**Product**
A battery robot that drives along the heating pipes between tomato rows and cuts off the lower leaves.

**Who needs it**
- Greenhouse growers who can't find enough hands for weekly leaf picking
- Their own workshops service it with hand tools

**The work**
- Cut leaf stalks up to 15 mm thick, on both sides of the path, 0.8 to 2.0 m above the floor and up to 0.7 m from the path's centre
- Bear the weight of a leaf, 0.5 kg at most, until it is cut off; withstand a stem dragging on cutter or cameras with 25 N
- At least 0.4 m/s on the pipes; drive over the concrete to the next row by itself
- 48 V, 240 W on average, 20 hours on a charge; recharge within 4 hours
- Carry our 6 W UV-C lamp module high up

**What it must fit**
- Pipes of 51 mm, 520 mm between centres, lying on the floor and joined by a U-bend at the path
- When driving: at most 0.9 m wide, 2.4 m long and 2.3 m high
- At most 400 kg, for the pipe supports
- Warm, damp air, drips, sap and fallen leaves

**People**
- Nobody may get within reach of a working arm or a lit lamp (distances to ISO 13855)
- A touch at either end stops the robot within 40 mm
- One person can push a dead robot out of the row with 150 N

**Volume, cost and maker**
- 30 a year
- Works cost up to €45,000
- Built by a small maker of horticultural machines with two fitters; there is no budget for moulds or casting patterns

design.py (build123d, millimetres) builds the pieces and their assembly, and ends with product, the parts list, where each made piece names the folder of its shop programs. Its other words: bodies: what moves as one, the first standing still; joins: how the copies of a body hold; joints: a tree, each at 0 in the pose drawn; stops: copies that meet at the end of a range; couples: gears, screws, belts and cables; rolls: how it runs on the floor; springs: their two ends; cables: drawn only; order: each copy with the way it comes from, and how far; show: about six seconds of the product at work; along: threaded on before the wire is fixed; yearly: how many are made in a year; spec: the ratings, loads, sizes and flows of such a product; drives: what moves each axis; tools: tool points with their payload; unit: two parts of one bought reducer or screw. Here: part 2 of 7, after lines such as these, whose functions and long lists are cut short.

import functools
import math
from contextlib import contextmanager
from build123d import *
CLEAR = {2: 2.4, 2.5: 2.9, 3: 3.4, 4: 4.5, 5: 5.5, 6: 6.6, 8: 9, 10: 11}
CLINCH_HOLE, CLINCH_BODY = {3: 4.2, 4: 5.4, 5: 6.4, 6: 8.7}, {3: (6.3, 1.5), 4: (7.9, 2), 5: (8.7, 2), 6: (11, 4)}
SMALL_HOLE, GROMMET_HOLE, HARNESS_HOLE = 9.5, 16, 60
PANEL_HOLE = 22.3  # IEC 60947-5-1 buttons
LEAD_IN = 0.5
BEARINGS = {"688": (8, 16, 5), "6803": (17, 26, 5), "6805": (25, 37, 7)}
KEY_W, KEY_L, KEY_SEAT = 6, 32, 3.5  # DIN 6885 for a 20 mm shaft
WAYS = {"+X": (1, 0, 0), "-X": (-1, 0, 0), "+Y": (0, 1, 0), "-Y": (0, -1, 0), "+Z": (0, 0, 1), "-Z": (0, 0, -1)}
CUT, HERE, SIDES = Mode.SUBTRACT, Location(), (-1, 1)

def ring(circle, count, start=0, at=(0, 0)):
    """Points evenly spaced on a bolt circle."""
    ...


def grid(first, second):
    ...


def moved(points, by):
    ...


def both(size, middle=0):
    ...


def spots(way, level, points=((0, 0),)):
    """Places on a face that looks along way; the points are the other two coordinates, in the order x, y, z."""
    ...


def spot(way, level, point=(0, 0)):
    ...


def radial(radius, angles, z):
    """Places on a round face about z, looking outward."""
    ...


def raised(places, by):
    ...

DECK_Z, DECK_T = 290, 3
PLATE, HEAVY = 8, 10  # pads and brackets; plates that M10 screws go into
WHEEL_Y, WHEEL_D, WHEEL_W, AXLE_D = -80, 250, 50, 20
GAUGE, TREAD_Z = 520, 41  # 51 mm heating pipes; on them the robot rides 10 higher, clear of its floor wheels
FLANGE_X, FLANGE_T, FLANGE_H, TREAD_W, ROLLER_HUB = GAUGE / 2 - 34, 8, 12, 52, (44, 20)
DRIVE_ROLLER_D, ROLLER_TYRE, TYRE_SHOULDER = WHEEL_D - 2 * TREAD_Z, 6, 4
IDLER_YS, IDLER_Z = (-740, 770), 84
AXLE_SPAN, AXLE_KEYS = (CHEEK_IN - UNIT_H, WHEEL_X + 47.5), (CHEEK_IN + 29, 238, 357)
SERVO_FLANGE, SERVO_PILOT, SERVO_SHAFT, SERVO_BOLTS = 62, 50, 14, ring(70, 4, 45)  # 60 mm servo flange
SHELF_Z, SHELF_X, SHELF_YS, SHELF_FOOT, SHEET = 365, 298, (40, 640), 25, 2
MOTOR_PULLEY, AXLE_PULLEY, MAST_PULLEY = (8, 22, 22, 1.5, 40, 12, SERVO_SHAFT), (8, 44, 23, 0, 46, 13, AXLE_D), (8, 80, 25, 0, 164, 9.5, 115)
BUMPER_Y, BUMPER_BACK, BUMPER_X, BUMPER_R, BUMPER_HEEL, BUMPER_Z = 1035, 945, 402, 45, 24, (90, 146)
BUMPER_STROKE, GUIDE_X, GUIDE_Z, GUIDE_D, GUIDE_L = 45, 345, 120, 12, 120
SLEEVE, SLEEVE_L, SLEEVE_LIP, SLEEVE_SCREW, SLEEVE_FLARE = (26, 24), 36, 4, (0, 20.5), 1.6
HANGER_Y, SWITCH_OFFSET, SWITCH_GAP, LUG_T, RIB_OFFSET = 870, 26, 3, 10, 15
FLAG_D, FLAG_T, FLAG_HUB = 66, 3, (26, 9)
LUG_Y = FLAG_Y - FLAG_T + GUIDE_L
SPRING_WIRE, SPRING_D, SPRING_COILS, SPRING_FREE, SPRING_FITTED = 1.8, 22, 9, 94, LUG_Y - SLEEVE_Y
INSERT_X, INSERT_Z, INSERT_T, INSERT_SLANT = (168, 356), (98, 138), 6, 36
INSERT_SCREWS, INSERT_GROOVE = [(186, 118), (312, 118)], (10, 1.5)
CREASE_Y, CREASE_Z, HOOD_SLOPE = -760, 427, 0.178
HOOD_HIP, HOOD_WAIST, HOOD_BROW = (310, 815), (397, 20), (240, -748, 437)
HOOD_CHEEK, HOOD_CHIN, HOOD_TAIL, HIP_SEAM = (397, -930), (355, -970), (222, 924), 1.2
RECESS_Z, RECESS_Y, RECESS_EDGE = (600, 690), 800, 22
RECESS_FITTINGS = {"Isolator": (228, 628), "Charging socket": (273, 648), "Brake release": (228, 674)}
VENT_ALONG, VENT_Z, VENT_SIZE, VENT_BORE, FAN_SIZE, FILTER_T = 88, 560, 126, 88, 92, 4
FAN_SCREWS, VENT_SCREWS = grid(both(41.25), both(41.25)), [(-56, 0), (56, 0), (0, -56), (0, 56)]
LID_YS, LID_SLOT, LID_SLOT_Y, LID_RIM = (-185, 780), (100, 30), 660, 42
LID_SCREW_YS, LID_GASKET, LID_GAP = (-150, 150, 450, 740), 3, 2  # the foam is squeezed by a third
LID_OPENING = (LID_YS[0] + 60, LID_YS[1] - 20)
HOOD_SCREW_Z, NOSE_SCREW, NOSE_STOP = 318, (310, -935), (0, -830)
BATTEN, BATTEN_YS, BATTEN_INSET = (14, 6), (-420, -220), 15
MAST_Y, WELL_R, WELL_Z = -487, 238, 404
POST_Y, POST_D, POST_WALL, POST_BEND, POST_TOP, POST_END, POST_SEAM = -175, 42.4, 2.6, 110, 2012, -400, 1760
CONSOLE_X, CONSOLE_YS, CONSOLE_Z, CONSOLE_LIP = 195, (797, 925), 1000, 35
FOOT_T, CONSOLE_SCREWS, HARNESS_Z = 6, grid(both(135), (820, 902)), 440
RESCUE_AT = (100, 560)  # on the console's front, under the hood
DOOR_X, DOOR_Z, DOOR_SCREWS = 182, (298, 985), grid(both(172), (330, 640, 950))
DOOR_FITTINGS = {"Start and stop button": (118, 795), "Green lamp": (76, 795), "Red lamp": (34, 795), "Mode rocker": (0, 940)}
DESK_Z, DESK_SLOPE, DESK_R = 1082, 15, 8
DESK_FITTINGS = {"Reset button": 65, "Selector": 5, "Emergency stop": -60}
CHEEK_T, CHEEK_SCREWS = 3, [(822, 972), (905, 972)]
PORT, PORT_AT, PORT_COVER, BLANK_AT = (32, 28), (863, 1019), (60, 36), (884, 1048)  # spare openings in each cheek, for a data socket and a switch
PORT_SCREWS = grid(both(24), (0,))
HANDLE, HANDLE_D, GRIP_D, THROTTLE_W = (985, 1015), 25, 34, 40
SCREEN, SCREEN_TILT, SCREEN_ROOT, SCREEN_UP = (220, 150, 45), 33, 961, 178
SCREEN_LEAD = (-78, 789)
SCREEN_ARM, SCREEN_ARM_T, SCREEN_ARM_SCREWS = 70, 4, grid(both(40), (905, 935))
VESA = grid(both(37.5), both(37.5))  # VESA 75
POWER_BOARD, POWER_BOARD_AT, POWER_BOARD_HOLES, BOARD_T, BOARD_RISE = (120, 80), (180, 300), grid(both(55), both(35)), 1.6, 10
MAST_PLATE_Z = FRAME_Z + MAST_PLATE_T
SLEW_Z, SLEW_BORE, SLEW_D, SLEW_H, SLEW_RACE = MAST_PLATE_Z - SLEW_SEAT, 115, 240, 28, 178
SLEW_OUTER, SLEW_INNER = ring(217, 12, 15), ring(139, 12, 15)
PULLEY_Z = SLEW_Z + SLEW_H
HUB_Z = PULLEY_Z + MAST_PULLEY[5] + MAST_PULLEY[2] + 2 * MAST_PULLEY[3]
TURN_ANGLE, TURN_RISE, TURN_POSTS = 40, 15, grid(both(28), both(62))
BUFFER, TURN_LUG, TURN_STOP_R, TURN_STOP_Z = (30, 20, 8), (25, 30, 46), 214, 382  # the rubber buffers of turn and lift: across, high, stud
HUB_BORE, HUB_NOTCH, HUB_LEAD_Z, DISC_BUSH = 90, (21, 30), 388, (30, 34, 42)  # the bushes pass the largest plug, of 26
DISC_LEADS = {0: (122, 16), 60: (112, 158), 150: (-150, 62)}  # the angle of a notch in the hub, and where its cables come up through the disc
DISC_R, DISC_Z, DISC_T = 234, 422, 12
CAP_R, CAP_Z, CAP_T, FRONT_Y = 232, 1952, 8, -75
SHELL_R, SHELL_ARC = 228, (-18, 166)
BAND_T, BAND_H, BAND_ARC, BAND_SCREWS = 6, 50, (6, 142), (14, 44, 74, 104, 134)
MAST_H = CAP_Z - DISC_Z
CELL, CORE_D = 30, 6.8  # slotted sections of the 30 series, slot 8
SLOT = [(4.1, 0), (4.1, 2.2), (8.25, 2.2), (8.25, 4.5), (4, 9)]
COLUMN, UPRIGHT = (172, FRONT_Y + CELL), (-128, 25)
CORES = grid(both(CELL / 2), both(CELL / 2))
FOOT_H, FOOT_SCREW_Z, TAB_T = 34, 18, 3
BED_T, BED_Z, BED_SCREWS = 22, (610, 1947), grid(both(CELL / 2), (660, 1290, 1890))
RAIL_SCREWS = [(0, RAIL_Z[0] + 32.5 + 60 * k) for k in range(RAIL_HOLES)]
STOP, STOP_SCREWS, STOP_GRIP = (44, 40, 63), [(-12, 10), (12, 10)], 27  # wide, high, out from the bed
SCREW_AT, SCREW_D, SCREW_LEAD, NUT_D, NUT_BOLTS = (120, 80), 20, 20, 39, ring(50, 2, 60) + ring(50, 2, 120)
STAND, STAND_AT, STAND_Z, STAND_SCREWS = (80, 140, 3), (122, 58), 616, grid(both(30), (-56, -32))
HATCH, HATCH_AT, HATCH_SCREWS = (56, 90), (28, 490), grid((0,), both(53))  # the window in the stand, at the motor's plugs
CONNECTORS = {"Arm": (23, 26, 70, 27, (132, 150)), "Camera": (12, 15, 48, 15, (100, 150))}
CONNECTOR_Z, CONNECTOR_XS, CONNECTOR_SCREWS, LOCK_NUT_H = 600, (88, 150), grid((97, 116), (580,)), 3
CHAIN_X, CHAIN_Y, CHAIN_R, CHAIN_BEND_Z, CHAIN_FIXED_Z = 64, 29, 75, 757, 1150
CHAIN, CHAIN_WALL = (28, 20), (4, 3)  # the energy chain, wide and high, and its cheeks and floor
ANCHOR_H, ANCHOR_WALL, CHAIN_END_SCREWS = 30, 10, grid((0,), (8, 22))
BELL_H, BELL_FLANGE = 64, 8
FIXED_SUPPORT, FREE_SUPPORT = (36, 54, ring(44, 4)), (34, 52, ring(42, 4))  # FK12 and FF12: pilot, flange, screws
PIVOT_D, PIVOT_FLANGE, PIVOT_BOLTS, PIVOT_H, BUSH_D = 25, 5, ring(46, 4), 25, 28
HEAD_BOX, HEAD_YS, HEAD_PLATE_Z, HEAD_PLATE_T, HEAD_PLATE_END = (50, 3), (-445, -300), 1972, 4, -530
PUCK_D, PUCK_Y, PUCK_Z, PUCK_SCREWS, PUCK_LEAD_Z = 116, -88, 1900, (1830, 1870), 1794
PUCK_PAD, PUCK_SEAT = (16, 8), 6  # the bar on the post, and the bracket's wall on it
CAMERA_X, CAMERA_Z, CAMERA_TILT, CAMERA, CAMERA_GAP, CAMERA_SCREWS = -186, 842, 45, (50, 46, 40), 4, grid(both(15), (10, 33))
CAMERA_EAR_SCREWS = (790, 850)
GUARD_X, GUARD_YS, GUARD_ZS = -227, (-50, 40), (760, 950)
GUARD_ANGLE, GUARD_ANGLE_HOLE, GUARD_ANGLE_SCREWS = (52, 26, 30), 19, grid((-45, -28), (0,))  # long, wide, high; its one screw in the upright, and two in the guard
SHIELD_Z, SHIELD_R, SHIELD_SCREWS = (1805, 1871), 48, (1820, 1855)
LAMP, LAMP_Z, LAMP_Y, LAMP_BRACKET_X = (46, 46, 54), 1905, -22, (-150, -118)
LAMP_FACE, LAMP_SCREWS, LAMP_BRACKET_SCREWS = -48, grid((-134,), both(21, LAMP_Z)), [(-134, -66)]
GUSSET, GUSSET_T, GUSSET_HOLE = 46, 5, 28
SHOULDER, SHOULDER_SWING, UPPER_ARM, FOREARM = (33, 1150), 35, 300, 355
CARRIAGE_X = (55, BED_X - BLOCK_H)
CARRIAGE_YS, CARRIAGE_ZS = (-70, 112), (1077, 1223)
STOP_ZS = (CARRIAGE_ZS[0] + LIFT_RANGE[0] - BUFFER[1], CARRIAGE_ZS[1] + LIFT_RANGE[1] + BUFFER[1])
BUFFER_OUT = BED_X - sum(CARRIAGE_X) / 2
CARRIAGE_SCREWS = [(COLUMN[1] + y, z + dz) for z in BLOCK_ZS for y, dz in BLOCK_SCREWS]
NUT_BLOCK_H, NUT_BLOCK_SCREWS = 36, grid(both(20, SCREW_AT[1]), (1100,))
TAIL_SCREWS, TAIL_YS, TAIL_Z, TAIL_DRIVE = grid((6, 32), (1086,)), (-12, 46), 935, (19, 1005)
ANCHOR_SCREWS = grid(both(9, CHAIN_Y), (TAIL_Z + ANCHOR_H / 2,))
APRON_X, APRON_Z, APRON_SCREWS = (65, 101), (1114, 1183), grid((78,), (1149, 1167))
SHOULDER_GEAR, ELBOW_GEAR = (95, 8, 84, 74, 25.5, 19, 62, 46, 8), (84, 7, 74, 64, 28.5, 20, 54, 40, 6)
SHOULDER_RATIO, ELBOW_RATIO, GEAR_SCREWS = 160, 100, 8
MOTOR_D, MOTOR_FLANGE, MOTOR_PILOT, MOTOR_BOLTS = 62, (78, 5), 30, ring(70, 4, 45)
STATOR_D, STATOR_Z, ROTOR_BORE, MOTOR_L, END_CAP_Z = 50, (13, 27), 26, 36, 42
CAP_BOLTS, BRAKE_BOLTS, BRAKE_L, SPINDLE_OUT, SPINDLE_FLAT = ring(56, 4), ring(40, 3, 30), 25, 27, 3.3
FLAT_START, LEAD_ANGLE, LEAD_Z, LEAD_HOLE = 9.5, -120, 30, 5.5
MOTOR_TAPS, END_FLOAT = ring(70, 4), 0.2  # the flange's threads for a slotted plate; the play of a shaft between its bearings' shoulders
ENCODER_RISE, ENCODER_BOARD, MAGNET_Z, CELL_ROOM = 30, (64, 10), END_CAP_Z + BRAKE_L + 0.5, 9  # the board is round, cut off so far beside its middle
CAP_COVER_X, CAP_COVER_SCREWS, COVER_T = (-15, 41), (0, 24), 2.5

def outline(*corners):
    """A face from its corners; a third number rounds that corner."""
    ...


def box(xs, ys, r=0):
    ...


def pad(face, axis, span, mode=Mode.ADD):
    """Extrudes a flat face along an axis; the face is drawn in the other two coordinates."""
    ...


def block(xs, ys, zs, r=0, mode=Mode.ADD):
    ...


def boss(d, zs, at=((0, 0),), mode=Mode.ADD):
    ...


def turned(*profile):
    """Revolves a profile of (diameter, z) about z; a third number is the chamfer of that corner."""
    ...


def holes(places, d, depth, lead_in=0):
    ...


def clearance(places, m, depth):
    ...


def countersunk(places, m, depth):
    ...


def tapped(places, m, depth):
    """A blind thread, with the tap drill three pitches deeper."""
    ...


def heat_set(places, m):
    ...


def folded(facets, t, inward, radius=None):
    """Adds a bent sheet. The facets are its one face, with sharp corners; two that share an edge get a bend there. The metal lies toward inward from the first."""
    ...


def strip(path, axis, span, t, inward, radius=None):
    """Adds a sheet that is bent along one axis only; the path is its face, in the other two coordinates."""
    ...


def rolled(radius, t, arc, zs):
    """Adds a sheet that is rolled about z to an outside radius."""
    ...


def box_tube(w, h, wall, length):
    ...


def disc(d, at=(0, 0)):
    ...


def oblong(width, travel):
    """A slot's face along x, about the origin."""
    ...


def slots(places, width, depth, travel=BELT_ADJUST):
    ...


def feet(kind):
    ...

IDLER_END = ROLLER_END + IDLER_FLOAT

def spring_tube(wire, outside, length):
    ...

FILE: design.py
def make_drive_axle():
    start, end = AXLE_SPAN
    with BuildPart() as axle:
        turned((0, start), (AXLE_D, start, 1), (AXLE_D, end, 1), (0, end))
        for z in AXLE_KEYS:
            pad(Pos(0, z) * Rot(0, 0, 90) * oblong(KEY_W, KEY_L - KEY_W), "Y", (AXLE_D / 2 - KEY_SEAT, AXLE_D), CUT)
        tapped(spots("+Z", end), 6, 14)
    return axle.part


def roller(*rim):
    """A roller for a 51 mm heating pipe, on a hub with a set screw."""
    hub, reach = ROLLER_HUB
    turned((AXLE_D, -reach, LEAD_IN), (hub, -reach, 1), (hub, 0), *rim)
    holes(spots("-X", -hub / 2, [(0, -reach / 2)]), 6, hub / 2)


def make_drive_roller():
    """Keyed, with a seat for its tyre. It has no flange, since the idlers guide: only the tyre meets the pipes' bend, and climbs its 10 mm."""
    end, seat = FLANGE_T + TREAD_W, DRIVE_ROLLER_D - 2 * ROLLER_TYRE - 0.1
    with BuildPart() as wheel:
        roller((seat + 4, 0, 1), (seat + 4, TYRE_SHOULDER), (seat, TYRE_SHOULDER), (seat, end, 1), (seat - 18, end, LEAD_IN), (seat - 18, end - 32), (AXLE_D, end - 32, LEAD_IN))
        block((0, AXLE_D / 2 + 2.8), both(KEY_W / 2), (-ROLLER_HUB[1], end), mode=CUT)
    return wheel.part


def make_idler_roller():
    end, tread = FLANGE_T + TREAD_W, 2 * (IDLER_Z - TREAD_Z)
    with BuildPart() as wheel:
        roller((tread + 2 * FLANGE_H, 0, 1), (tread + 2 * FLANGE_H, FLANGE_T / 2), (tread, FLANGE_T), (tread, end, 1.5), (AXLE_D, end, LEAD_IN))
    return wheel.part


def make_idler_axle():
    """A washer screwed to each end keeps the roller on when its flange crosses the pipes' bend."""
    with BuildPart() as axle:
        turned((0, -IDLER_END), (AXLE_D, -IDLER_END, 1), (AXLE_D, IDLER_END, 1), (0, IDLER_END))
        tapped([spot("+Z", IDLER_END), spot("-Z", -IDLER_END)], 6, 14)
    return axle.part


def make_turn_motor_plate():
    with BuildPart() as plate:
        block(both(44), both(75), (0, PLATE), 10)
        slots(spots("+Z", PLATE), SERVO_PILOT + 0.4, PLATE)
        slots(spots("+Z", PLATE, SERVO_BOLTS), CLEAR[6], PLATE)
        clearance(spots("+Z", PLATE, TURN_POSTS), 6, PLATE)
    return plate.part


def make_mast_hub():
    """Centres the pulley on the slewing bearing, and carries the disc. The harness lies in three open notches, and stays behind when the mast is lifted off."""
    top, low, (wide, deep) = DISC_Z - DISC_T - HUB_Z, PULLEY_Z - HUB_Z - 8, HUB_NOTCH
    with BuildPart() as hub:
        turned((HUB_BORE, low, 1), (SLEW_BORE - 0.05, low, 1), (SLEW_BORE - 0.05, 0), (MAST_PULLEY[4], 0, 1), (MAST_PULLEY[4], top), (HUB_BORE, top))
        for turn in DISC_LEADS:
            pad(Rot(0, 0, turn) * box((0, MAST_PULLEY[4]), both(wide / 2)), "Z", (top - deep, top), CUT)
        clearance(spots("+Z", top, SLEW_INNER), 8, top)
    return hub.part


# ================================================================ bumpers
def bumper_outline(inset=0):
    x, back, front = BUMPER_X - inset, BUMPER_BACK + inset, BUMPER_Y - inset
    return outline((-x, back, BUMPER_HEEL - inset), (x, back, BUMPER_HEEL - inset), (x, front, BUMPER_R - inset), (-x, front, BUMPER_R - inset))


def bumper_band(drilled):
    x, (low, high) = BUMPER_X, BUMPER_Z
    with BuildPart() as band:
        pad(bumper_outline() - bumper_outline(SHEET) - box(both(x - BUMPER_HEEL - 6), both(10, BUMPER_BACK)), "Z", (low, high - SHEET))
        if drilled:
            holes(spots("+Y", BUMPER_Y, [(s * x, z) for s in SIDES for x, z in INSERT_SCREWS]), CLINCH_HOLE[4], SHEET)
    return band.part


def make_front_bumper_band():
    return bumper_band(True)


def make_rear_bumper_band():
    return bumper_band(False)


def make_bumper_top():
    """Its back edge meets the gussets at the end of the stroke."""
    with BuildPart() as top:
        pad(bumper_outline(), "Z", (BUMPER_Z[1] - SHEET, BUMPER_Z[1]))
    return top.part


FLAG_GRUB = Pos(0, 0, FLAG_HUB[1] / 2)


def make_bumper_flag():
    """Rides on a guide bolt. The robot runs only while the switch sees it, so a knock, a lost bumper or a loose switch all stop it."""
    hub, reach = FLAG_HUB
    with BuildPart() as flag:
        turned((GUIDE_D, -FLAG_T, LEAD_IN), (FLAG_D, -FLAG_T, LEAD_IN), (FLAG_D, 0, LEAD_IN), (hub, 0), (hub, reach, LEAD_IN), (GUIDE_D, reach, LEAD_IN))
        holes([FLAG_GRUB * spot("-Y", -hub / 2)], 4, hub / 2)
    return flag.part


def make_bumper_lug():
    top = BUMPER_Z[1] - SHEET - GUIDE_Z
    with BuildPart() as lug:
        pad(outline((-20, -18, 6), (20, -18, 6), (20, top), (-20, top)), "Z", both(LUG_T / 2))
        holes(spots("+Z", LUG_T / 2), 10, LUG_T)
    return lug.part


def make_bumper_rib():
    """Takes a knock from the band straight to the lug."""
    with BuildPart() as rib:
        pad(box((LUG_Y + LUG_T, BUMPER_Y - SHEET), (GUIDE_Z - 18, BUMPER_Z[1] - SHEET)), "X", both(DECK_T / 2))
    return rib.part


def make_guide_sleeve():
    """Its slot flares sideways from a waist, so that the bumper can skew, and doesn't jam, when one corner is hit."""
    (x, z), waist = (size / 2 for size in SLEEVE), GUIDE_D / 2 + 0.2
    with BuildPart() as sleeve:
        pad(box(both(x), both(z), 3), "Y", (-SLEEVE_L, 0))
        pad(box(both(x + 3), (-z - 3, SLEEVE_SCREW[1] + 7), 4), "Y", (-SLEEVE_LIP, 0))
        side = [(waist + 0.6 + flare, y) for flare, y in ((SLEEVE_FLARE, -SLEEVE_L), (0, -SLEEVE_L / 2), (SLEEVE_FLARE, 0))]
        pad(outline(*side, *[(-w, y) for w, y in side[::-1]]), "Z", both(waist), CUT)
        clearance(spots("+Y", 0, [SLEEVE_SCREW]), 5, SLEEVE_LIP)
    return sleeve.part


def make_bumper_spring():
    return spring_tube(SPRING_WIRE, SPRING_D, SPRING_FITTED)


def make_bumper_insert():
    """A wear strip on the front bumper, with its screws in a groove; grooved on both faces, it fits either side."""
    (near, far), (low, high), ((first, z), (last, _)) = INSERT_X, INSERT_Z, INSERT_SCREWS
    with BuildPart() as insert:
        pad(outline((near, low, 3), (far, low, 2), (far - INSERT_SLANT, high, 3), (near, high, 3)), "Y", both(INSERT_T / 2))
        slots([spot(way, s * INSERT_T / 2, ((first + last) / 2, z)) for s, way in zip(SIDES, ("-Y", "+Y"))], *INSERT_GROOVE, last - first)
        clearance(spots("+Y", INSERT_T / 2, INSERT_SCREWS), 4, INSERT_T)
    return insert.part


# ================================================================ hood
def hood_z(y):
    return CREASE_Z + HOOD_SLOPE * (y - CREASE_Y)


def clipped(facet, plane):
    """What lies under the plane."""
    height, kept = [plane.to_local_coords(p).Z for p in facet], []
    for k, (a, b) in enumerate(zip(facet, facet[1:] + facet[:1])):
        ha, hb = height[k], height[(k + 1) % len(facet)]
        kept += [a] * (ha <= 0) + ([a + (b - a) * (ha / (ha - hb))] if ha * hb < 0 else [])
    return kept


def wall_plane(start, end):
    """An upright facet of the hood's right side, seen from outside, with x running from start to end and y up."""
    along = Vector(end[0] - start[0], end[1] - start[1]).normalized()
    return Plane((*start, 0), x_dir=along, z_dir=along.cross(Vector(0, 0, 1)))


def mirrored(place, side):
    """The same place on the left, for side = -1."""
    plane, flip = Plane(place), lambda v: Vector(side * v.X, v.Y, v.Z)
    return Location(Plane(flip(plane.origin), x_dir=flip(plane.x_dir) * side, z_dir=flip(plane.z_dir)))


HOOD_TOP = Plane((0, CREASE_Y, CREASE_Z), x_dir=(1, 0, 0), z_dir=(0, -HOOD_SLOPE, 1))
NOSE_UNDER = Plane(HOOD_BROW, x_dir=(1, 0, 0), z_dir=(0, DECK_Z - HOOD_BROW[2], HOOD_BROW[1] - HOOD_CHIN[1]))
FLANK, HAUNCH = wall_plane(HOOD_WAIST, HOOD_HIP), wall_plane(HOOD_HIP, HOOD_TAIL)
VENT = FLANK.location * Pos(math.dist(HOOD_WAIST, HOOD_HIP) - VENT_ALONG, VENT_Z)
HOOD_SCREWS = [FLANK.location * Pos(310, HOOD_SCREW_Z), HAUNCH.location * Pos(75, HOOD_SCREW_Z)]
KEY_SWITCH = HAUNCH.location * Pos(50, 572)


def on_top(x, y):
    return Location(Plane((x, y, hood_z(y)), x_dir=(1, 0, 0), z_dir=HOOD_TOP.z_dir))


def on_nose(x, y):
    z = NOSE_UNDER.origin.Z - (y - NOSE_UNDER.origin.Y) * NOSE_UNDER.z_dir.Y / NOSE_UNDER.z_dir.Z
    return Location(Plane((x, y, z), x_dir=(1, 0, 0), z_dir=NOSE_UNDER.z_dir)) * Pos(0, 0, SHEET + 0.1)


def top_edge(y):
    """Half the width of the hood's top."""
    return HOOD_BROW[0] + 4 + (HOOD_HIP[0] - HOOD_BROW[0] - 2) * (y - HOOD_BROW[1]) / (HOOD_HIP[1] - HOOD_BROW[1])


def hood_panel(ys, inset, r, origin=CREASE_Y):
    """A face in the plane of the hood's top, whose sides follow the top's edges."""
    return outline(*[(s * (top_edge(y) - inset), (y - origin) * math.hypot(1, HOOD_SLOPE), r) for s, y in zip((-1, 1, 1, -1), (ys[0], ys[0], ys[1], ys[1]))])


LID_SCREWS = [on_top(s * (top_edge(y) - LID_RIM / 2), y) for s in SIDES for y in LID_SCREW_YS]
BATTEN_SCREWS = [[on_top(s * (top_edge(y) - BATTEN_INSET), y) for y in BATTEN_YS] for s in SIDES]
BATTEN_SPAN = (BATTEN_SCREWS[0][1].position - BATTEN_SCREWS[0][0].position).length


def hood_facets():
    """The six facets of the right side, from the console to the nose. Their creases would meet just outside the sheet."""
    high, low = lambda p, over: Vector(*p, hood_z(p[1]) + over), lambda p, under=0: Vector(*p, DECK_Z - under)
    hip, waist, brow, edge = high(HOOD_HIP, 3), low(HOOD_WAIST, 3), Vector(HOOD_BROW), (CONSOLE_X + 2, HOOD_TAIL[1])
    facets = [[high(edge, 3), high(HOOD_TAIL, 3), low(HOOD_TAIL, 3), low(edge, 3)], [high(HOOD_TAIL, 3), hip, low(HOOD_HIP, 3), low(HOOD_TAIL, 3)],
              [hip, waist, low(HOOD_HIP, 3)], [hip, brow, waist], [brow, low(HOOD_CHEEK), waist], [brow, low(HOOD_CHIN), low(HOOD_CHEEK)]]
    floor = Plane((0, 0, DECK_Z + 1.7), z_dir=(0, 0, -1))
    return [clipped(clipped(facet, HOOD_TOP.offset(-SHEET - 0.4)), floor) for facet in facets]


@functools.cache
def hood_side(side):
    with BuildPart() as panel:
        folded(hood_facets()[2:], SHEET, WAYS["-X"])
        clearance(HOOD_SCREWS[:1], 5, SHEET)
        holes([VENT], VENT_BORE, SHEET)
        clearance([VENT * Pos(*p) for p in FAN_SCREWS], 4, SHEET)
        clearance([VENT * Pos(*p) for p in VENT_SCREWS], 3, SHEET)
        if side < 0:
            mirror(about=Plane.YZ, mode=Mode.REPLACE)
    return panel.part


@functools.cache
def hood_corner(side):
    """The hood's rear corner, with the opening of the niche; it is welded to the side along the hip."""
    with BuildPart() as panel:
        folded(hood_facets()[:2], SHEET, WAYS["-Y"])
        extrude(HAUNCH.offset(5) * box((-10, HIP_SEAM), (DECK_Z, CONSOLE_Z)), amount=-10, mode=CUT)
        extrude(HAUNCH.offset(5) * box((RECESS_EDGE, 220), RECESS_Z, 6), amount=-40, mode=CUT)
        clearance(HOOD_SCREWS[1:], 5, SHEET)
        if side < 0:
            holes([KEY_SWITCH], PANEL_HOLE, SHEET)
            mirror(about=Plane.YZ, mode=Mode.REPLACE)
    return panel.part


def make_hood_corner_right():
    return hood_corner(1)


def make_hood_corner_left():
    return hood_corner(-1)


def make_hood_side_right():
    return hood_side(1)


def make_hood_side_left():
    return hood_side(-1)


def make_hood_top():
    """The sloping top and the nose, with the well for the mast and the opening under the lid."""
    nose, lift = NOSE_UNDER.offset(SHEET + 0.1), HOOD_TOP.z_dir * (SHEET + 0.4)
    rim = sorted({tuple(round(c, 4) for c in p + lift) for facet in hood_facets() for p in facet if HOOD_TOP.to_local_coords(p).Z > -SHEET - 0.5}, key=lambda p: (-p[1], p[0]))
    rim = [on_top(x, y).position for x, y, _ in rim[:-2]]
    crease = clipped([on_top(0, -700).position, on_top(0, -800).position], nose)[1]
    brow, chin = Vector(HOOD_BROW[0] + 9, crease.Y, crease.Z), on_nose(HOOD_CHIN[0], HOOD_CHIN[1] + 1).position
    right, flip = [on_top(CONSOLE_X + 2, CONSOLE_YS[0] - 2).position, *rim, brow], lambda p: Vector(-p.X, p.Y, p.Z)
    with BuildPart() as top:
        folded([right + [flip(p) for p in right[::-1]], [brow, chin, flip(chin), flip(brow)]], SHEET, WAYS["-Z"])
        along = math.hypot(1, HOOD_SLOPE)
        with BuildSketch(Plane(on_top(0, MAST_Y))):
            Ellipse(WELL_R, WELL_R * along)
            with Locations((0, (POST_Y - MAST_Y) * along)):
                Circle(POST_D / 2 + 2)
            with Locations((SCREEN_LEAD[0], (SCREEN_LEAD[1] + 6 - MAST_Y) * along)):
                SlotCenterToCenter(12, 14, rotation=90)
            add(hood_panel(LID_OPENING, LID_RIM, 20, MAST_Y))
        extrude(amount=-SHEET, mode=CUT)
        holes(LID_SCREWS, CLINCH_HOLE[4], SHEET)
        clearance(sum(BATTEN_SCREWS, []), 4, SHEET)
        clearance([on_nose(s * NOSE_SCREW[0], NOSE_SCREW[1]) for s in SIDES], 5, SHEET)
        holes([on_nose(*NOSE_STOP)], PANEL_HOLE, SHEET)
    return top.part


def make_hood_batten():
    """Stiffens the hood's top where it is narrow, beside the well."""
    wide, thick = BATTEN
    with BuildPart() as batten:
        block((-wide / 2, BATTEN_SPAN + wide / 2), both(wide / 2), (-thick, 0), 3)
        holes(spots("+Z", 0, [(0, 0), (BATTEN_SPAN, 0)]), 4, thick)
    return batten.part


def make_hood_lid():
    along = math.hypot(1, HOOD_SLOPE)
    with BuildPart() as lid:
        with BuildSketch(HOOD_TOP.offset(LID_GAP)):
            add(hood_panel(LID_YS, 3, 4))
            add(Pos(0, (POST_Y - CREASE_Y) * along - 10) * Rot(0, 0, 90) * oblong(POST_D + 6, 20), mode=CUT)
            with Locations((0, (LID_SLOT_Y - CREASE_Y) * along)):
                RectangleRounded(*LID_SLOT, 4, mode=CUT)
        extrude(amount=SHEET)
        clearance(raised(LID_SCREWS, LID_GAP + SHEET), 4, SHEET)
    return lid.part


def make_lid_gasket():
    with BuildPart() as gasket:
        with BuildSketch(HOOD_TOP):
            add(hood_panel((LID_YS[0] + 4, LID_YS[1] - 3), 8, 4))
            add(hood_panel(LID_OPENING, LID_RIM - 2, 20), mode=CUT)
            add(hood_panel((LID_YS[0] - 10, LID_OPENING[0] - 16), LID_RIM, 4), mode=CUT)
        extrude(amount=LID_GASKET)
        clearance(raised(LID_SCREWS, LID_GASKET), 4, LID_GASKET)
    return gasket.part


def make_well_collar():
    with BuildPart() as collar:
        rolled(WELL_R + SHEET + 0.5, SHEET, (-89.9, 269.9), (WELL_Z, hood_z(MAST_Y + WELL_R) + 10))
        split(bisect_by=Plane(Pos(0, -MAST_Y) * HOOD_TOP.offset(-SHEET - 0.2).location), keep=Keep.BOTTOM)
    return collar.part


def make_hood_bracket():
    low = DECK_Z - HOOD_SCREW_Z
    with BuildPart() as bracket:
        strip([(14, 0), (low, 0), (low, -24)], "X", both(15), DECK_T, "-Z")
        holes(spots("+Z", 0), CLINCH_HOLE[5], DECK_T)
    return bracket.part


def make_nose_bracket():
    seat = on_nose(0, NOSE_SCREW[1]) * Pos(0, 0, -SHEET)
    tip, knee, foot = (seat * Pos(0, -14)).position, (seat * Pos(0, 30)).position, DECK_Z + DECK_T
    with BuildPart() as bracket:
        strip([(tip.Y, tip.Z), (knee.Y, knee.Z), (knee.Y, foot), (knee.Y + 20, foot)], "X", both(15), DECK_T, "-Z")
        holes([seat], CLINCH_HOLE[5], DECK_T)
    return bracket.part


# ================================================================ console
CONSOLE_HAUNCH = [(CONSOLE_X, RECESS_Y), (HOOD_HIP[0] - 5, RECESS_Y), (HOOD_HIP[0] - 5, HOOD_HIP[1]), (HOOD_TAIL[0] - 2, HOOD_TAIL[1] - 4), (CONSOLE_X, HOOD_TAIL[1] - 4)]
DESK = Pos(0, CONSOLE_YS[0], DESK_Z) * Rot(-DESK_SLOPE, 0, 0) * Pos(0, 62)
SCREEN_BACK = Pos(0, CONSOLE_YS[0], SCREEN_ROOT) * Rot(SCREEN_TILT, 0, 0) * spot("+Y", 0, (0, SCREEN_UP))
ROUTER, SOUNDER = (SCREEN_BACK * Pos(x, y, -SCREEN_ARM_T) * Rot(180, 0, turn) for x, y, turn in ((-8, 98, 0), (0, 0, 90)))
RESCUE = spot("-Y", CONSOLE_YS[0], RESCUE_AT)
NICHE_FITTINGS = {name: spot("+Y", RECESS_Y, (-x, z)) * Rot(0, 0, 90 * (name == "Brake release")) for name, (x, z) in RECESS_FITTINGS.items()}

CONSOLE_NUTS = {4: spots("+Y", CONSOLE_YS[1], DOOR_SCREWS) + [RESCUE * Pos(*p) for p in feet("Rescue battery")],
                5: spots("+X", CONSOLE_X, CHEEK_SCREWS) + spots("-X", -CONSOLE_X, CHEEK_SCREWS) + spots("-Y", CONSOLE_YS[0], SCREEN_ARM_SCREWS)}


def make_console_body():
    x, (front, back) = CONSOLE_X, CONSOLE_YS
    with BuildPart() as body:
        strip([(CONSOLE_LIP - x, back), (-x, back), (-x, front), (x, front), (x, back), (x - CONSOLE_LIP, back)], "Z", (DECK_Z, CONSOLE_Z), SHEET, "-Y")
        holes(CONSOLE_NUTS[4], CLINCH_HOLE[4], SHEET)
        holes(CONSOLE_NUTS[5], CLINCH_HOLE[5], SHEET)
        holes(spots("-Y", front, [(0, HARNESS_Z)]), HARNESS_HOLE, SHEET)
    return body.part


def make_console_foot():
    with BuildPart() as foot:
        block(both(CONSOLE_X - SHEET), (CONSOLE_YS[0] + SHEET, CONSOLE_YS[1] - SHEET), (0, FOOT_T), 4)
        block(both(100), (CONSOLE_YS[0] + 25, CONSOLE_YS[1] - 25), (0, FOOT_T), 10, CUT)
        clearance(spots("+Z", FOOT_T, CONSOLE_SCREWS), 8, FOOT_T)
    return foot.part


@functools.cache
def recess(side):
    """The floor and back wall of the niche in the hood's rear corner."""
    low, high = RECESS_Z[0] - 1, RECESS_Z[1] + 6
    with BuildPart() as niche:
        folded([[(*p, low) for p in CONSOLE_HAUNCH], [(*CONSOLE_HAUNCH[0], low), (*CONSOLE_HAUNCH[1], low), (*CONSOLE_HAUNCH[1], high), (*CONSOLE_HAUNCH[0], high)]], SHEET, WAYS["-Z"])
        if side < 0:
            holes(spots("+Y", RECESS_Y, RECESS_FITTINGS.values()), PANEL_HOLE, SHEET)
            mirror(about=Plane.YZ, mode=Mode.REPLACE)
    return niche.part


def make_niche_right():
    return recess(1)


def make_niche_left():
    return recess(-1)


def make_console_door():
    with BuildPart() as door:
        pad(box(both(DOOR_X), DOOR_Z, 4), "Y", (0, SHEET))
        clearance(spots("+Y", SHEET, DOOR_SCREWS), 4, SHEET)
        holes(spots("+Y", SHEET, DOOR_FITTINGS.values()), PANEL_HOLE, SHEET)
    return door.part


def make_desk():
    front, back = CONSOLE_YS
    with BuildPart() as desk:
        strip([(front, CONSOLE_Z), (front, DESK_Z), (back, DESK_Z - (back - front) * math.tan(math.radians(DESK_SLOPE))), (back, CONSOLE_Z)], "X", both(CONSOLE_X), SHEET, "+Y", DESK_R)
        holes([DESK * Pos(x, 0) for x in DESK_FITTINGS.values()], PANEL_HOLE, SHEET)
    return desk.part


def make_desk_cheek():
    front, back = CONSOLE_YS
    with BuildPart() as cheek:
        pad(outline((front - 2, 955, 4), (back + 4, 955, 8), (HANDLE[0] + 42, HANDLE[1] + 7, 20), (front - 2, DESK_Z + 3, 12)), "X", both(CHEEK_T / 2))
        clearance(spots("+X", CHEEK_T / 2, CHEEK_SCREWS), 5, CHEEK_T)
        clearance(spots("+X", CHEEK_T / 2, [HANDLE]), 6, CHEEK_T)
        pad(box(*(both(size / 2, at) for size, at in zip(PORT, PORT_AT)), 3), "X", both(CHEEK_T / 2), CUT)
        holes(spots("+X", CHEEK_T / 2, moved(PORT_SCREWS, PORT_AT)), 3, CHEEK_T)
        holes(spots("+X", CHEEK_T / 2, [BLANK_AT]), GROMMET_HOLE, CHEEK_T)
    return cheek.part


def make_port_cover():
    with BuildPart() as cover:
        block(*(both(size / 2) for size in PORT_COVER), (0, SHEET), 4)
        clearance(spots("+Z", SHEET, PORT_SCREWS), 3, SHEET)
    return cover.part


def make_handle_bar():
    with BuildPart() as bar:
        boss(HANDLE_D, both(CONSOLE_X))
        tapped(spots("+Z", CONSOLE_X) + spots("-Z", -CONSOLE_X), 6, 16)
    return bar.part


def make_screen_arm():
    tip = (SCREEN_BACK * Pos(0, -55)).position
    with BuildPart() as arm:
        strip([(CONSOLE_YS[0], 892), (CONSOLE_YS[0], SCREEN_ROOT), (tip.Y, tip.Z)], "X", both(SCREEN_ARM), SCREEN_ARM_T, "-Y")
        clearance(spots("+Y", CONSOLE_YS[0], SCREEN_ARM_SCREWS), 5, SCREEN_ARM_T)
        clearance([SCREEN_BACK * Pos(*p) for p in VESA], 4, SCREEN_ARM_T)
        holes([place * Pos(*p) for place, kind in ((ROUTER, "Router"), (SOUNDER, "Sounder")) for p in feet(kind)], 3, SCREEN_ARM_T)
    return arm.part


# ================================================================ mast
COLUMN_FEET = [(COLUMN[0] + x, FOOT_SCREW_Z) for x in both(CELL / 2)]
GUSSET_SCREWS = [(UPRIGHT[0] + s * (CELL / 2 + GUSSET_HOLE), UPRIGHT[1]) for s in SIDES]
UPRIGHT_FRONT, UPRIGHT_LEFT = UPRIGHT[1] - CELL / 2, UPRIGHT[0] - CELL / 2
CAMERA_SEAT = Pos(CAMERA_X, UPRIGHT_FRONT - TAB_T, CAMERA_Z) * Rot(-CAMERA_TILT, 0, 0) * spot("-Y", 0, (0, -34))
CAMERA_FEET = spots("-Y", -CAMERA[1] / 2, CAMERA_SCREWS)
GUARD_CORNERS = [Pos(UPRIGHT_LEFT, UPRIGHT[1], z) * Rot(turn, 0, 0) * Pos(0, 0, SHEET) for z, turn in zip(GUARD_ZS, (0, 180))]


def make_mast_disc():
    with BuildPart() as plate:
        boss(2 * DISC_R, (-DISC_T, 0))
        countersunk(spots("+Z", 0, SLEW_INNER), 8, DISC_T)
        clearance(spots("+Z", 0, moved(CORES, COLUMN) + [UPRIGHT]), 8, DISC_T)
        clearance(spots("+Z", 0, moved(STAND_SCREWS, STAND_AT)), 6, DISC_T)
        holes(spots("+Z", 0, DISC_LEADS.values()), DISC_BUSH[1], DISC_T)
    return plate.part


def make_turn_lug():
    """Welded under the disc, with a buffer on each side."""
    thick, wide, long = TURN_LUG
    with BuildPart() as lug:
        block(both(thick / 2), both(wide / 2), (DISC_Z - DISC_T - long, DISC_Z - DISC_T))
        holes(spots("+X", thick / 2, [(0, TURN_STOP_Z)]), BUFFER[2], thick)
    return lug.part


def make_mast_cap():
    with BuildPart() as cap:
        with BuildSketch() as plan:
            Circle(CAP_R)
            add(box(both(CAP_R), (-CAP_R, FRONT_Y - 2)), mode=CUT)
            fillet(plan.vertices().group_by(Axis.Y)[0], 6)
        extrude(amount=CAP_T)
        holes(spots("+Z", CAP_T), PIVOT_D + 0.2, CAP_T)
        holes(spots("+Z", CAP_T, [SCREW_AT]), FREE_SUPPORT[0] + 0.3, CAP_T)
        clearance(spots("+Z", CAP_T, moved(CORES, COLUMN) + [UPRIGHT]), 8, CAP_T)
        holes(spots("+Z", CAP_T, PIVOT_BOLTS + moved(FREE_SUPPORT[2], SCREW_AT) + LAMP_BRACKET_SCREWS), 4, CAP_T)
        holes(spots("+Z", CAP_T, GUSSET_SCREWS), 5, CAP_T)
    return cap.part


def slotted_outline(cells):
    """The corners of a square slotted section of so many cells a side."""
    half, points = cells * CELL / 2, []
    side = [(-half + 1.5, 0)]
    for k in range(cells):
        middle = (k + 0.5) * CELL - half
        side += [(middle - w, depth) for w, depth in SLOT] + [(middle + w, depth) for w, depth in SLOT[::-1]]
    side.append((half - 1.5, 0))
    for c, s in ((1, 0), (0, 1), (-1, 0), (0, -1)):
        points += [(u * c - (depth - half) * s, u * s + (depth - half) * c) for u, depth in side]
    return points


def slotted_hollows(cells):
    cores = [ring(CORE_D, 24, at=at) for at in (CORES if cells > 1 else [(0, 0)])]
    star = [(r * math.cos(math.radians(a + q)), r * math.sin(math.radians(a + q))) for q in range(0, 360, 90) for r, a in ((26, -9), (26, 9), (19, 16), (13, 45), (19, 74))]
    return cores + [star] * (cells > 1)


def slotted_section(cells):
    ends = CORES if cells > 1 else [(0, 0)]
    with BuildPart() as section:
        with BuildSketch():
            add(outline(*slotted_outline(cells)))
            for hollow in slotted_hollows(cells):
                add(outline(*hollow), mode=CUT)
        extrude(amount=MAST_H)
        holes(spots("+Z", MAST_H, ends) + spots("-Z", 0, ends), 8, 24)
    return section.part


def make_column():
    return slotted_section(2)


def make_upright():
    return slotted_section(1)


def foot_plate(cells):
    """Closes the slots at a section's foot against leaves and water."""
    with BuildPart() as plate:
        pad(box(both(cells * CELL / 2), (0, FOOT_H), 2), "Y", (-TAB_T, 0))
        clearance(spots("-Y", -TAB_T, grid(both(CELL / 2) if cells > 1 else (0,), (FOOT_SCREW_Z,))), 5, TAB_T)
    return plate.part


def make_column_foot():
    return foot_plate(2)


def make_upright_foot():
    return foot_plate(1)


def make_mast_shell():
    with BuildPart() as shell:
        rolled(SHELL_R, SHEET, SHELL_ARC, (0, MAST_H))
        clearance(radial(SHELL_R + 1, BAND_SCREWS, BAND_H / 2) + radial(SHELL_R + 1, BAND_SCREWS, MAST_H - BAND_H / 2), 4, 2 * SHEET)
        clearance([Pos(0, 0, -DISC_Z) * p for p in raised(CHAIN_SEATS, SHEET + 1)], 4, 2 * SHEET)
    return shell.part


def make_top_band():
    """A rolled rib that the shell is screwed to; the same serves at the foot."""
    with BuildPart() as band:
        rolled(SHELL_R - SHEET, BAND_T, BAND_ARC, (0, BAND_H))
        holes(radial(SHELL_R - SHEET, BAND_SCREWS, BAND_H / 2), 4, BAND_T + 1)
    return band.part


def make_rail_bed():
    with BuildPart() as bed:
        block((0, BED_T), both(CELL), BED_Z)
        holes(spots("-X", 0, RAIL_SCREWS + [(y, z + s * dz) for s, z in zip(SIDES, STOP_ZS) for y, dz in STOP_SCREWS]), 5, BED_T)
        countersunk(spots("-X", 0, BED_SCREWS), 5, BED_T)
    return bed.part


def make_lift_stop():
    """Stands out from the rail's bed, with a buffer that the carriage's edge meets."""
    wide, high, out = STOP
    with BuildPart() as stop:
        pad(outline((0, 0), (-out, 0, 2), (-out, 20, 2), (-10, high, 4), (0, high)), "Y", both(wide / 2))
        clearance(spots("-X", -out, STOP_SCREWS), 5, out)
        holes(spots("-X", -out, STOP_SCREWS), 9.5, out - STOP_GRIP)
        tapped(spots("-Z", 0, [(-BUFFER_OUT, 0)]), BUFFER[2], 14)
    return stop.part


STAND_WINDOW = (HATCH_AT[0] - STAND_AT[1], HATCH_AT[1] - DISC_Z - PLATE)


def make_lift_stand():
    """The black box at the column's foot, round the lift's motor."""
    at = STAND_WINDOW
    with BuildPart() as stand:
        box_tube(*STAND, STAND_Z - DISC_Z - 2 * PLATE)
        pad(box(both(HATCH[0] / 2, at[0]), both(HATCH[1] / 2, at[1]), 10), "X", (-STAND[0] / 2, 0), CUT)
        holes(spots("-X", -STAND[0] / 2, moved(HATCH_SCREWS, at)), 4, STAND[2])
        holes(spots("+Y", STAND[1] / 2, moved(CONNECTOR_SCREWS, (-STAND_AT[0], -DISC_Z - PLATE))), 4, STAND[2])
    return stand.part


def make_stand_hatch():
    with BuildPart() as hatch:
        block(both(HATCH[0] / 2 + 5), both(HATCH[1] / 2 + 14), (0, SHEET), 5)
        clearance(spots("+Z", SHEET, HATCH_SCREWS), 4, SHEET)
    return hatch.part


STAND_BACK = STAND_AT[1] + STAND[1] / 2


def make_connector_plate():
    """Behind the stand; here the harness from the base ends, and the arm's two cables begin."""
    with BuildPart() as plate:
        strip([(STAND_BACK, CONNECTOR_Z - 28), (STAND_BACK, CONNECTOR_Z), (STAND_BACK + 38, CONNECTOR_Z)], "X", CONNECTOR_XS, SHEET, "+Y")
        clearance(spots("+Y", STAND_BACK + SHEET, CONNECTOR_SCREWS), 4, SHEET)
        for m, *_, at in CONNECTORS.values():
            holes(spots("+Z", CONNECTOR_Z, [at]), m + 0.3, SHEET)
    return plate.part


CHAIN_BACK = (CHAIN_X, CHAIN_Y + 2 * CHAIN_R)
CHAIN_ENDS = {"moving": Pos(CHAIN_X, CHAIN_Y, TAIL_Z), "fixed": Pos(*CHAIN_BACK, CHAIN_FIXED_Z) * Rot(0, 0, 180)}
CHAIN_INSERTS = {end: [place * p for p in spots("+Y", -CHAIN[1] / 2, CHAIN_END_SCREWS)] for end, place in CHAIN_ENDS.items()}
CHAIN_SEATS = [radial(SHELL_R - SHEET, [math.degrees(math.acos(CHAIN_X / (SHELL_R - SHEET)))], CHAIN_FIXED_Z + z)[0] for z in both(8, ANCHOR_H / 2)]


def make_chain_block():
    """On the shell; the fixed end bracket of the lift's energy chain is screwed to its face."""
    with BuildPart() as anchor:
        pad(box(both(CHAIN[0] / 2, CHAIN_X), (CHAIN_BACK[1] + CHAIN[1] / 2, SHELL_R + 10), 2) & disc(2 * (SHELL_R - SHEET)), "Z", (CHAIN_FIXED_Z, CHAIN_FIXED_Z + ANCHOR_H))
        heat_set(CHAIN_SEATS + CHAIN_INSERTS["fixed"], 4)
    return anchor.part


def make_chain_anchor():
    """On the carriage's tail; the chain's moving end bracket is screwed to its wing."""
    (near, side), far, face = both(CHAIN[0] / 2, CHAIN_X), CARRIAGE_X[1], CHAIN_Y - CHAIN[1] / 2
    with BuildPart() as anchor:
        pad(outline((near, face - ANCHOR_WALL, 2), (far, face - ANCHOR_WALL, 2), (far, CHAIN_Y + 16, 2), (side + 1, CHAIN_Y + 16, 2), (side + 1, face), (near, face, 2)), "Z", (TAIL_Z, TAIL_Z + ANCHOR_H))
        heat_set(spots("+X", far, ANCHOR_SCREWS) + CHAIN_INSERTS["moving"], 4)
    return anchor.part


SCREW_IN_STAND = (SCREW_AT[0] - STAND_AT[0], SCREW_AT[1] - STAND_AT[1])


def make_stand_top():
    with BuildPart() as plate:
        block(both(STAND[0] / 2), both(STAND[1] / 2), (-PLATE, 0), 2 * STAND[2])
        holes(spots("+Z", 0, [SCREW_IN_STAND]), SERVO_PILOT + 0.2, PLATE)
        clearance(spots("+Z", 0, moved(SERVO_BOLTS, SCREW_IN_STAND)), 5, PLATE)
    return plate.part


def make_stand_foot():
    with BuildPart() as plate:
        block(both(STAND[0] / 2), both(STAND[1] / 2), (0, PLATE), 2 * STAND[2])
        block(both(31.5, SCREW_IN_STAND[0]), both(32, SCREW_IN_STAND[1]), (0, PLATE), 3, CUT)
        block(both(DISC_BUSH[2] / 2 + 1), (DISC_LEADS[0][1] - STAND_AT[1] - DISC_BUSH[2] / 2 - 1, 0), (0, PLATE), 8, CUT)  # for the plugs and their bush
        holes(spots("+Z", PLATE, STAND_SCREWS), 6, PLATE)
    return plate.part


def make_coupling_bell():
    with BuildPart() as bell:
        turned((FIXED_SUPPORT[0], -4), (SERVO_PILOT, -4, LEAD_IN), (SERVO_PILOT, 0), (80, 0, LEAD_IN), (80, BELL_FLANGE, LEAD_IN), (56, BELL_FLANGE), (56, BELL_H, LEAD_IN), (FIXED_SUPPORT[0], BELL_H, LEAD_IN))
        clearance(spots("+Z", BELL_FLANGE, SERVO_BOLTS), 5, BELL_FLANGE)
        tapped(spots("+Z", BELL_H, FIXED_SUPPORT[2]), 4, 10)
        holes(spots("-X", -28, [(0, 34)]), 9, 14)  # for the key of the coupling's clamp
    return bell.part


def make_pivot_pin():
    """Steadies the cap in the green head."""
    d = PIVOT_D - 0.05
    with BuildPart() as pin:
        turned((0, -CAP_T), (PIVOT_D, -CAP_T, LEAD_IN), (PIVOT_D, 0), (58, 0, LEAD_IN), (58, PIVOT_FLANGE, LEAD_IN), (d, PIVOT_FLANGE), (d, PIVOT_H, LEAD_IN), (0, PIVOT_H))
        clearance(spots("+Z", PIVOT_FLANGE, PIVOT_BOLTS), 4, PIVOT_FLANGE)
    return pin.part


def make_green_post():
    """Stands behind the mast, steadies its top and carries the leads of lamp and aerial."""
    with BuildPart() as post:
        boss(POST_D, (0, POST_SEAM - MAST_PLATE_Z))
        boss(POST_D - 2 * POST_WALL, (0, POST_SEAM - MAST_PLATE_Z), mode=CUT)
    return post.part


def make_post_bend():
    """Butt-welded on the post, it leads over the cap."""
    with BuildPart() as post:
        with BuildLine(Plane.YZ) as path:
            FilletPolyline((0, 0), (0, POST_TOP - POST_SEAM), (POST_END - POST_Y, POST_TOP - POST_SEAM), radius=POST_BEND)
        with BuildSketch():
            Circle(POST_D / 2)
            Circle(POST_D / 2 - POST_WALL, mode=CUT)
        sweep(path=path.wire())
        holes(spots("+Y", POST_D / 2, [(0, PUCK_LEAD_Z - POST_SEAM)]), SMALL_HOLE, 2 * POST_WALL)  # aerial lead
    return post.part


POST_RUNS = (POST_TOP - POST_SEAM - POST_BEND, POST_Y - POST_END - POST_BEND)


def make_head_box():
    with BuildPart() as head:
        box_tube(HEAD_BOX[0], HEAD_BOX[0], HEAD_BOX[1], HEAD_YS[1] - HEAD_YS[0])
    return head.part


def make_head_plate():
    x = HEAD_BOX[0] / 2 + HEAD_PLATE_T
    with BuildPart() as plate:
        strip([(-28, 0), (x, 0), (x, 42)], "Y", (HEAD_PLATE_END - MAST_Y, POST_END - MAST_Y), HEAD_PLATE_T, "+Z")
        holes(spots("-Z", 0), BUSH_D, HEAD_PLATE_T)
        holes(spots("+X", x, [(-24, 28)]), 11, HEAD_PLATE_T)
    return plate.part


PUCK_PAD_Y = POST_D / 2 + PUCK_PAD[1]
PUCK_PAD_SCREWS = [(0, z - PUCK_Z) for z in PUCK_SCREWS]


def make_aerial_pad():
    """Gives the aerial's screws more thread than the post's wall has."""
    with BuildPart() as bar:
        block(both(PUCK_PAD[0] / 2), (POST_D / 2, PUCK_PAD_Y), (PUCK_PAD_SCREWS[0][1] - 12, PUCK_PAD_SCREWS[1][1] + 12))
        holes(spots("+Y", PUCK_PAD_Y, PUCK_PAD_SCREWS), 5, PUCK_PAD[1])
    return bar.part


def make_aerial_bracket():
    reach, low = PUCK_Y - POST_Y, PUCK_SCREWS[0] - 16 - PUCK_Z
    with BuildPart() as bracket:
        pad(outline((15, low), (38, low), (reach - 30, -8), (reach + 25, -8), (reach + 25, 0), (15, 0)), "X", both(16))
        boss(POST_D + 1, (low, 0), mode=CUT)
        block(both(PUCK_PAD[0] / 2 + 3), (0, PUCK_PAD_Y), (low, -8), mode=CUT)
        block(both(10), (PUCK_PAD_Y + PUCK_SEAT, reach + 25), (low, -8), mode=CUT)
        clearance(spots("+Y", PUCK_PAD_Y + PUCK_SEAT, PUCK_PAD_SCREWS), 5, PUCK_SEAT)
        clearance(spots("+Z", 0, [(0, reach)]), 6, 8)
    return bracket.part


def make_camera_guard():
    (low, high), x = GUARD_ZS, UPRIGHT_LEFT - 1
    with BuildPart() as guard:
        strip([(x, low), (GUARD_X, low), (GUARD_X, high), (x, high)], "Y", GUARD_YS, SHEET, "+Z")
        clearance([corner * p for corner in GUARD_CORNERS for p in spots("+Z", 0, GUARD_ANGLE_SCREWS)], 4, SHEET)
    return guard.part


def make_guard_angle():
    """Inside each arm of the camera's guard, it holds that on the upright."""
    long, wide, high = GUARD_ANGLE
    with BuildPart() as angle:
        strip([(-long, 0), (0, 0), (0, high)], "Y", both(wide / 2), TAB_T, "+Z")
        clearance(spots("+X", 0, [(0, GUARD_ANGLE_HOLE)]), 5, TAB_T)
        holes(spots("-Z", 0, GUARD_ANGLE_SCREWS), 4, TAB_T)
    return angle.part


def make_camera_bracket():
    """The camera lies on its lip, and looks up at the crop."""
    y, right, (left, inner) = UPRIGHT_FRONT - TAB_T, UPRIGHT[0] + CELL / 2, both(28, CAMERA_X)
    edge, lip = ([(CAMERA_SEAT * Pos(x - CAMERA_X, -CAMERA[1] / 2, z)).position for x in (inner, left)] for z in (0, CAMERA_GAP + CAMERA[2] + 2))
    with BuildPart() as bracket:
        folded([[(left, y, CAMERA_Z), (inner, y, CAMERA_Z), (inner, y, CAMERA_Z + 8), (UPRIGHT_LEFT, y, CAMERA_Z + 8), (UPRIGHT_LEFT, y, 768), (right, y, 768), (right, y, CAMERA_Z + 28), (left, y, CAMERA_Z + 28)],
                [(left, y, CAMERA_Z), (inner, y, CAMERA_Z), *edge], [*edge, *lip[::-1]]], TAB_T, WAYS["+Y"])
        clearance(spots("-Y", y, grid((UPRIGHT[0],), CAMERA_EAR_SCREWS)), 5, TAB_T)
        clearance([CAMERA_SEAT * Pos(0, 0, CAMERA_GAP) * p for p in raised(CAMERA_FEET, TAB_T)], 4, TAB_T)
        holes([CAMERA_SEAT], GROMMET_HOLE, TAB_T)  # for the plug
    return bracket.part


def make_lamp_shield():
    (low, high), left, right = SHIELD_Z, -197, UPRIGHT[0] + CELL / 2
    with BuildPart() as shield:
        pad(outline((left, low, SHIELD_R), (right, low, 2), (right, high, 2), (left, high, 14)), "Y", (UPRIGHT_FRONT - TAB_T, UPRIGHT_FRONT))
        clearance(spots("-Y", UPRIGHT_FRONT - TAB_T, grid((UPRIGHT[0],), SHIELD_SCREWS)), 5, TAB_T)
    return shield.part


def make_lamp_bracket():
    y, top = LAMP_FACE - SHEET, CAP_Z - SHEET
    with BuildPart() as bracket:
        strip([(y, LAMP_Z - 33), (y, top), (y - 25, top)], "X", LAMP_BRACKET_X, SHEET, "+Y")
        clearance(spots("+Z", CAP_Z, LAMP_BRACKET_SCREWS), 4, SHEET)
        clearance(spots("-Y", y, LAMP_SCREWS), 4, SHEET)
    return bracket.part


# ================================================================ carriage and shoulder
def h7(size):
    """The seat for a bearing's standing ring, to ISO H7: it slides."""
    return BEARINGS[size][1] + 0.009


def k5(size):
    """The journal for a bearing's turning ring, to ISO k5: a light press."""
    bore = BEARINGS[size][0]
    return bore + (0.004 if bore <= 10 else 0.005)


def gear_bolts(gear):
    return ring(gear[2], GEAR_SCREWS, 22.5)


def output_bolts(gear):
    return ring(gear[7], gear[8])


def make_carriage():
    """Rides on the two blocks; the shoulder's gear sits in its one face, the motor on the other."""
    (near, far), (front, back), (low, high) = CARRIAGE_X, CARRIAGE_YS, CARRIAGE_ZS
    with BuildPart() as carriage:
        pad(outline((front, low, 4), (back, low, 4), (back, 1112, 10), (84, 1205, 30), (-10, 1205, 12), (-16, high, 6), (front, high, 4)), "X", CARRIAGE_X)
        holes(spots("-X", near, [SHOULDER]), SHOULDER_GEAR[3], SHOULDER_GEAR[4] + 0.5, LEAD_IN)
        holes(spots("+X", far, [SHOULDER]), MOTOR_PILOT, 10, LEAD_IN)
        tapped(spots("-X", near, moved(gear_bolts(SHOULDER_GEAR), SHOULDER)), 3, 10)
        holes(spots("+X", far, moved(MOTOR_BOLTS, SHOULDER)), 3, 10)
        clearance(spots("-X", near, CARRIAGE_SCREWS + NUT_BLOCK_SCREWS), 5, far - near)
        holes(spots("-X", near, CARRIAGE_SCREWS + NUT_BLOCK_SCREWS), 9.5, 20)
        tapped(spots("+X", far, TAIL_SCREWS), 4, 9)
        tapped(spots("-Y", front, APRON_SCREWS), 3, 5.5)
    return carriage.part


def make_nut_block():
    half = SCREW_AT[0] - CARRIAGE_X[1]
    with BuildPart() as nut:
        block(both(half), both(30), (0, NUT_BLOCK_H), 3)
        holes(spots("-Z", 0), NUT_D + 0.1, NUT_BLOCK_H, LEAD_IN)
        tapped(spots("-Z", 0, NUT_BOLTS), 5, 12)
        tapped(spots("-X", -half, moved(NUT_BLOCK_SCREWS, (-SCREW_AT[1], -CARRIAGE_ZS[0]))), 5, 12)
    return nut.part


TAIL_DRIVE_SEAT = spot("-X", CARRIAGE_X[1], TAIL_DRIVE) * Rot(0, 0, 90)


def make_carriage_tail():
    """Hangs from the carriage with the shoulder's drive and the end of the energy chain."""
    x, (front, back), knee = CARRIAGE_X[1] + SHEET, TAIL_YS, CARRIAGE_ZS[0] - 6
    with BuildPart() as tail:
        folded([[(x, front, TAIL_Z), (x, back, TAIL_Z), (x, back, 1095), (x, front + 7, 1095), (x, front + 7, knee), (x, front, knee)],
                [(x, front, TAIL_Z), (x, front, knee), (x - 24, front, knee), (x - 24, front, TAIL_Z)]], SHEET, WAYS["-X"])
        clearance(spots("+X", x, TAIL_SCREWS + ANCHOR_SCREWS), 4, SHEET)
        holes([TAIL_DRIVE_SEAT * Pos(*p) for p in feet("Joint drive")], CLINCH_HOLE[3], SHEET)
    return tail.part


def make_carriage_apron():
    """Shields the front edge of the carriage between the two blocks."""
    y, (low, high) = CARRIAGE_YS[0], APRON_Z
    with BuildPart() as cover:
        pad(outline((y, low), (y, high), (y - 16, high, 14), (y - 16, low, 14)), "X", APRON_X)
        block((CARRIAGE_X[1] - 4, APRON_X[1] - COVER_T), (y - 9, y), (low + 10, high - 10), mode=CUT)
        clearance(spots("-Y", y - 16, APRON_SCREWS), 3, 16)
        holes(spots("-Y", y - 16, APRON_SCREWS), 6.4, 10)
    return cover.part


def make_motor_housing():
    (flange, lip), seat, wide = MOTOR_FLANGE, h7("688"), BEARINGS["688"][2]
    with BuildPart() as housing:
        turned((13, -2), (MOTOR_PILOT - 0.03, -2, LEAD_IN), (MOTOR_PILOT - 0.03, 0), (flange, 0, LEAD_IN), (flange, lip, LEAD_IN), (MOTOR_D, lip), (MOTOR_D, MOTOR_L, LEAD_IN),
               (STATOR_D + 0.04, MOTOR_L, LEAD_IN), (STATOR_D + 0.04, STATOR_Z[0]), (47, STATOR_Z[0]), (47, 1 + wide), (seat, 1 + wide, 0.3), (seat, 1), (13, 1))
        clearance(spots("+Z", lip, MOTOR_BOLTS), 3, lip)
        holes(spots("-Z", 0, MOTOR_TAPS), 3, lip)
        tapped(spots("+Z", MOTOR_L, CAP_BOLTS), 3, 8)
        holes(radial(MOTOR_D / 2, [LEAD_ANGLE], LEAD_Z), LEAD_HOLE, 8)  # phase leads
    return housing.part


def make_motor_end_cap():
    seat, low, shoulder = h7("688"), MOTOR_L - 3, MOTOR_L + 3 + END_FLOAT
    with BuildPart() as cap:
        turned((seat, low, 0.3), (STATOR_D, low, LEAD_IN), (STATOR_D, MOTOR_L), (MOTOR_D, MOTOR_L), (MOTOR_D, END_CAP_Z, LEAD_IN), (13, END_CAP_Z), (13, shoulder), (seat, shoulder))
        clearance(spots("+Z", END_CAP_Z, CAP_BOLTS), 3, END_CAP_Z - MOTOR_L)
        holes(spots("+Z", END_CAP_Z, BRAKE_BOLTS), 3, END_CAP_Z - low)
    return cap.part


def make_rotor_shaft():
    """Carries the magnets between two bearings; flats drive the gear or pulley, and the brake."""
    (low, high), end, seat, journal = STATOR_Z, MAGNET_Z, ROTOR_BORE - 0.04, k5("688")
    with BuildPart() as shaft:
        turned((0, -SPINDLE_OUT), (7.98, -SPINDLE_OUT, LEAD_IN), (7.98, -1), (journal, -0.5), (journal, 6), (10.4, 6), (10.4, low - 2), (29, low - 2), (29, low), (seat, low), (seat, high, LEAD_IN),
               (10.4, high), (10.4, MOTOR_L - 2), (journal, MOTOR_L - 2), (journal, MOTOR_L + 3.5, 0.3), (5.98, MOTOR_L + 3.5), (5.98, end, 0.3), (0, end))
        block(both(5), (SPINDLE_FLAT, 5), (-SPINDLE_OUT, 0.3 - FLAT_START), mode=CUT)
        block(both(5), (2.5, 5), (END_CAP_Z, end), mode=CUT)
        tapped(spots("-Z", -SPINDLE_OUT), 3, 8)
    return shaft.part


def make_encoder_board():
    """Reads the magnet on the rotor shaft's end, and counts its turns on a 3.6 V cell while the robot is off."""
    d, flat = ENCODER_BOARD
    with BuildPart() as board:
        pad(disc(d) & box(both(d), (-flat, d)), "Z", (0, BOARD_T))
        holes(spots("+Z", BOARD_T, CAP_BOLTS[::2]), 3.2, BOARD_T)
    return board.part


BOARD_BACK = END_CAP_Z + ENCODER_RISE + BOARD_T
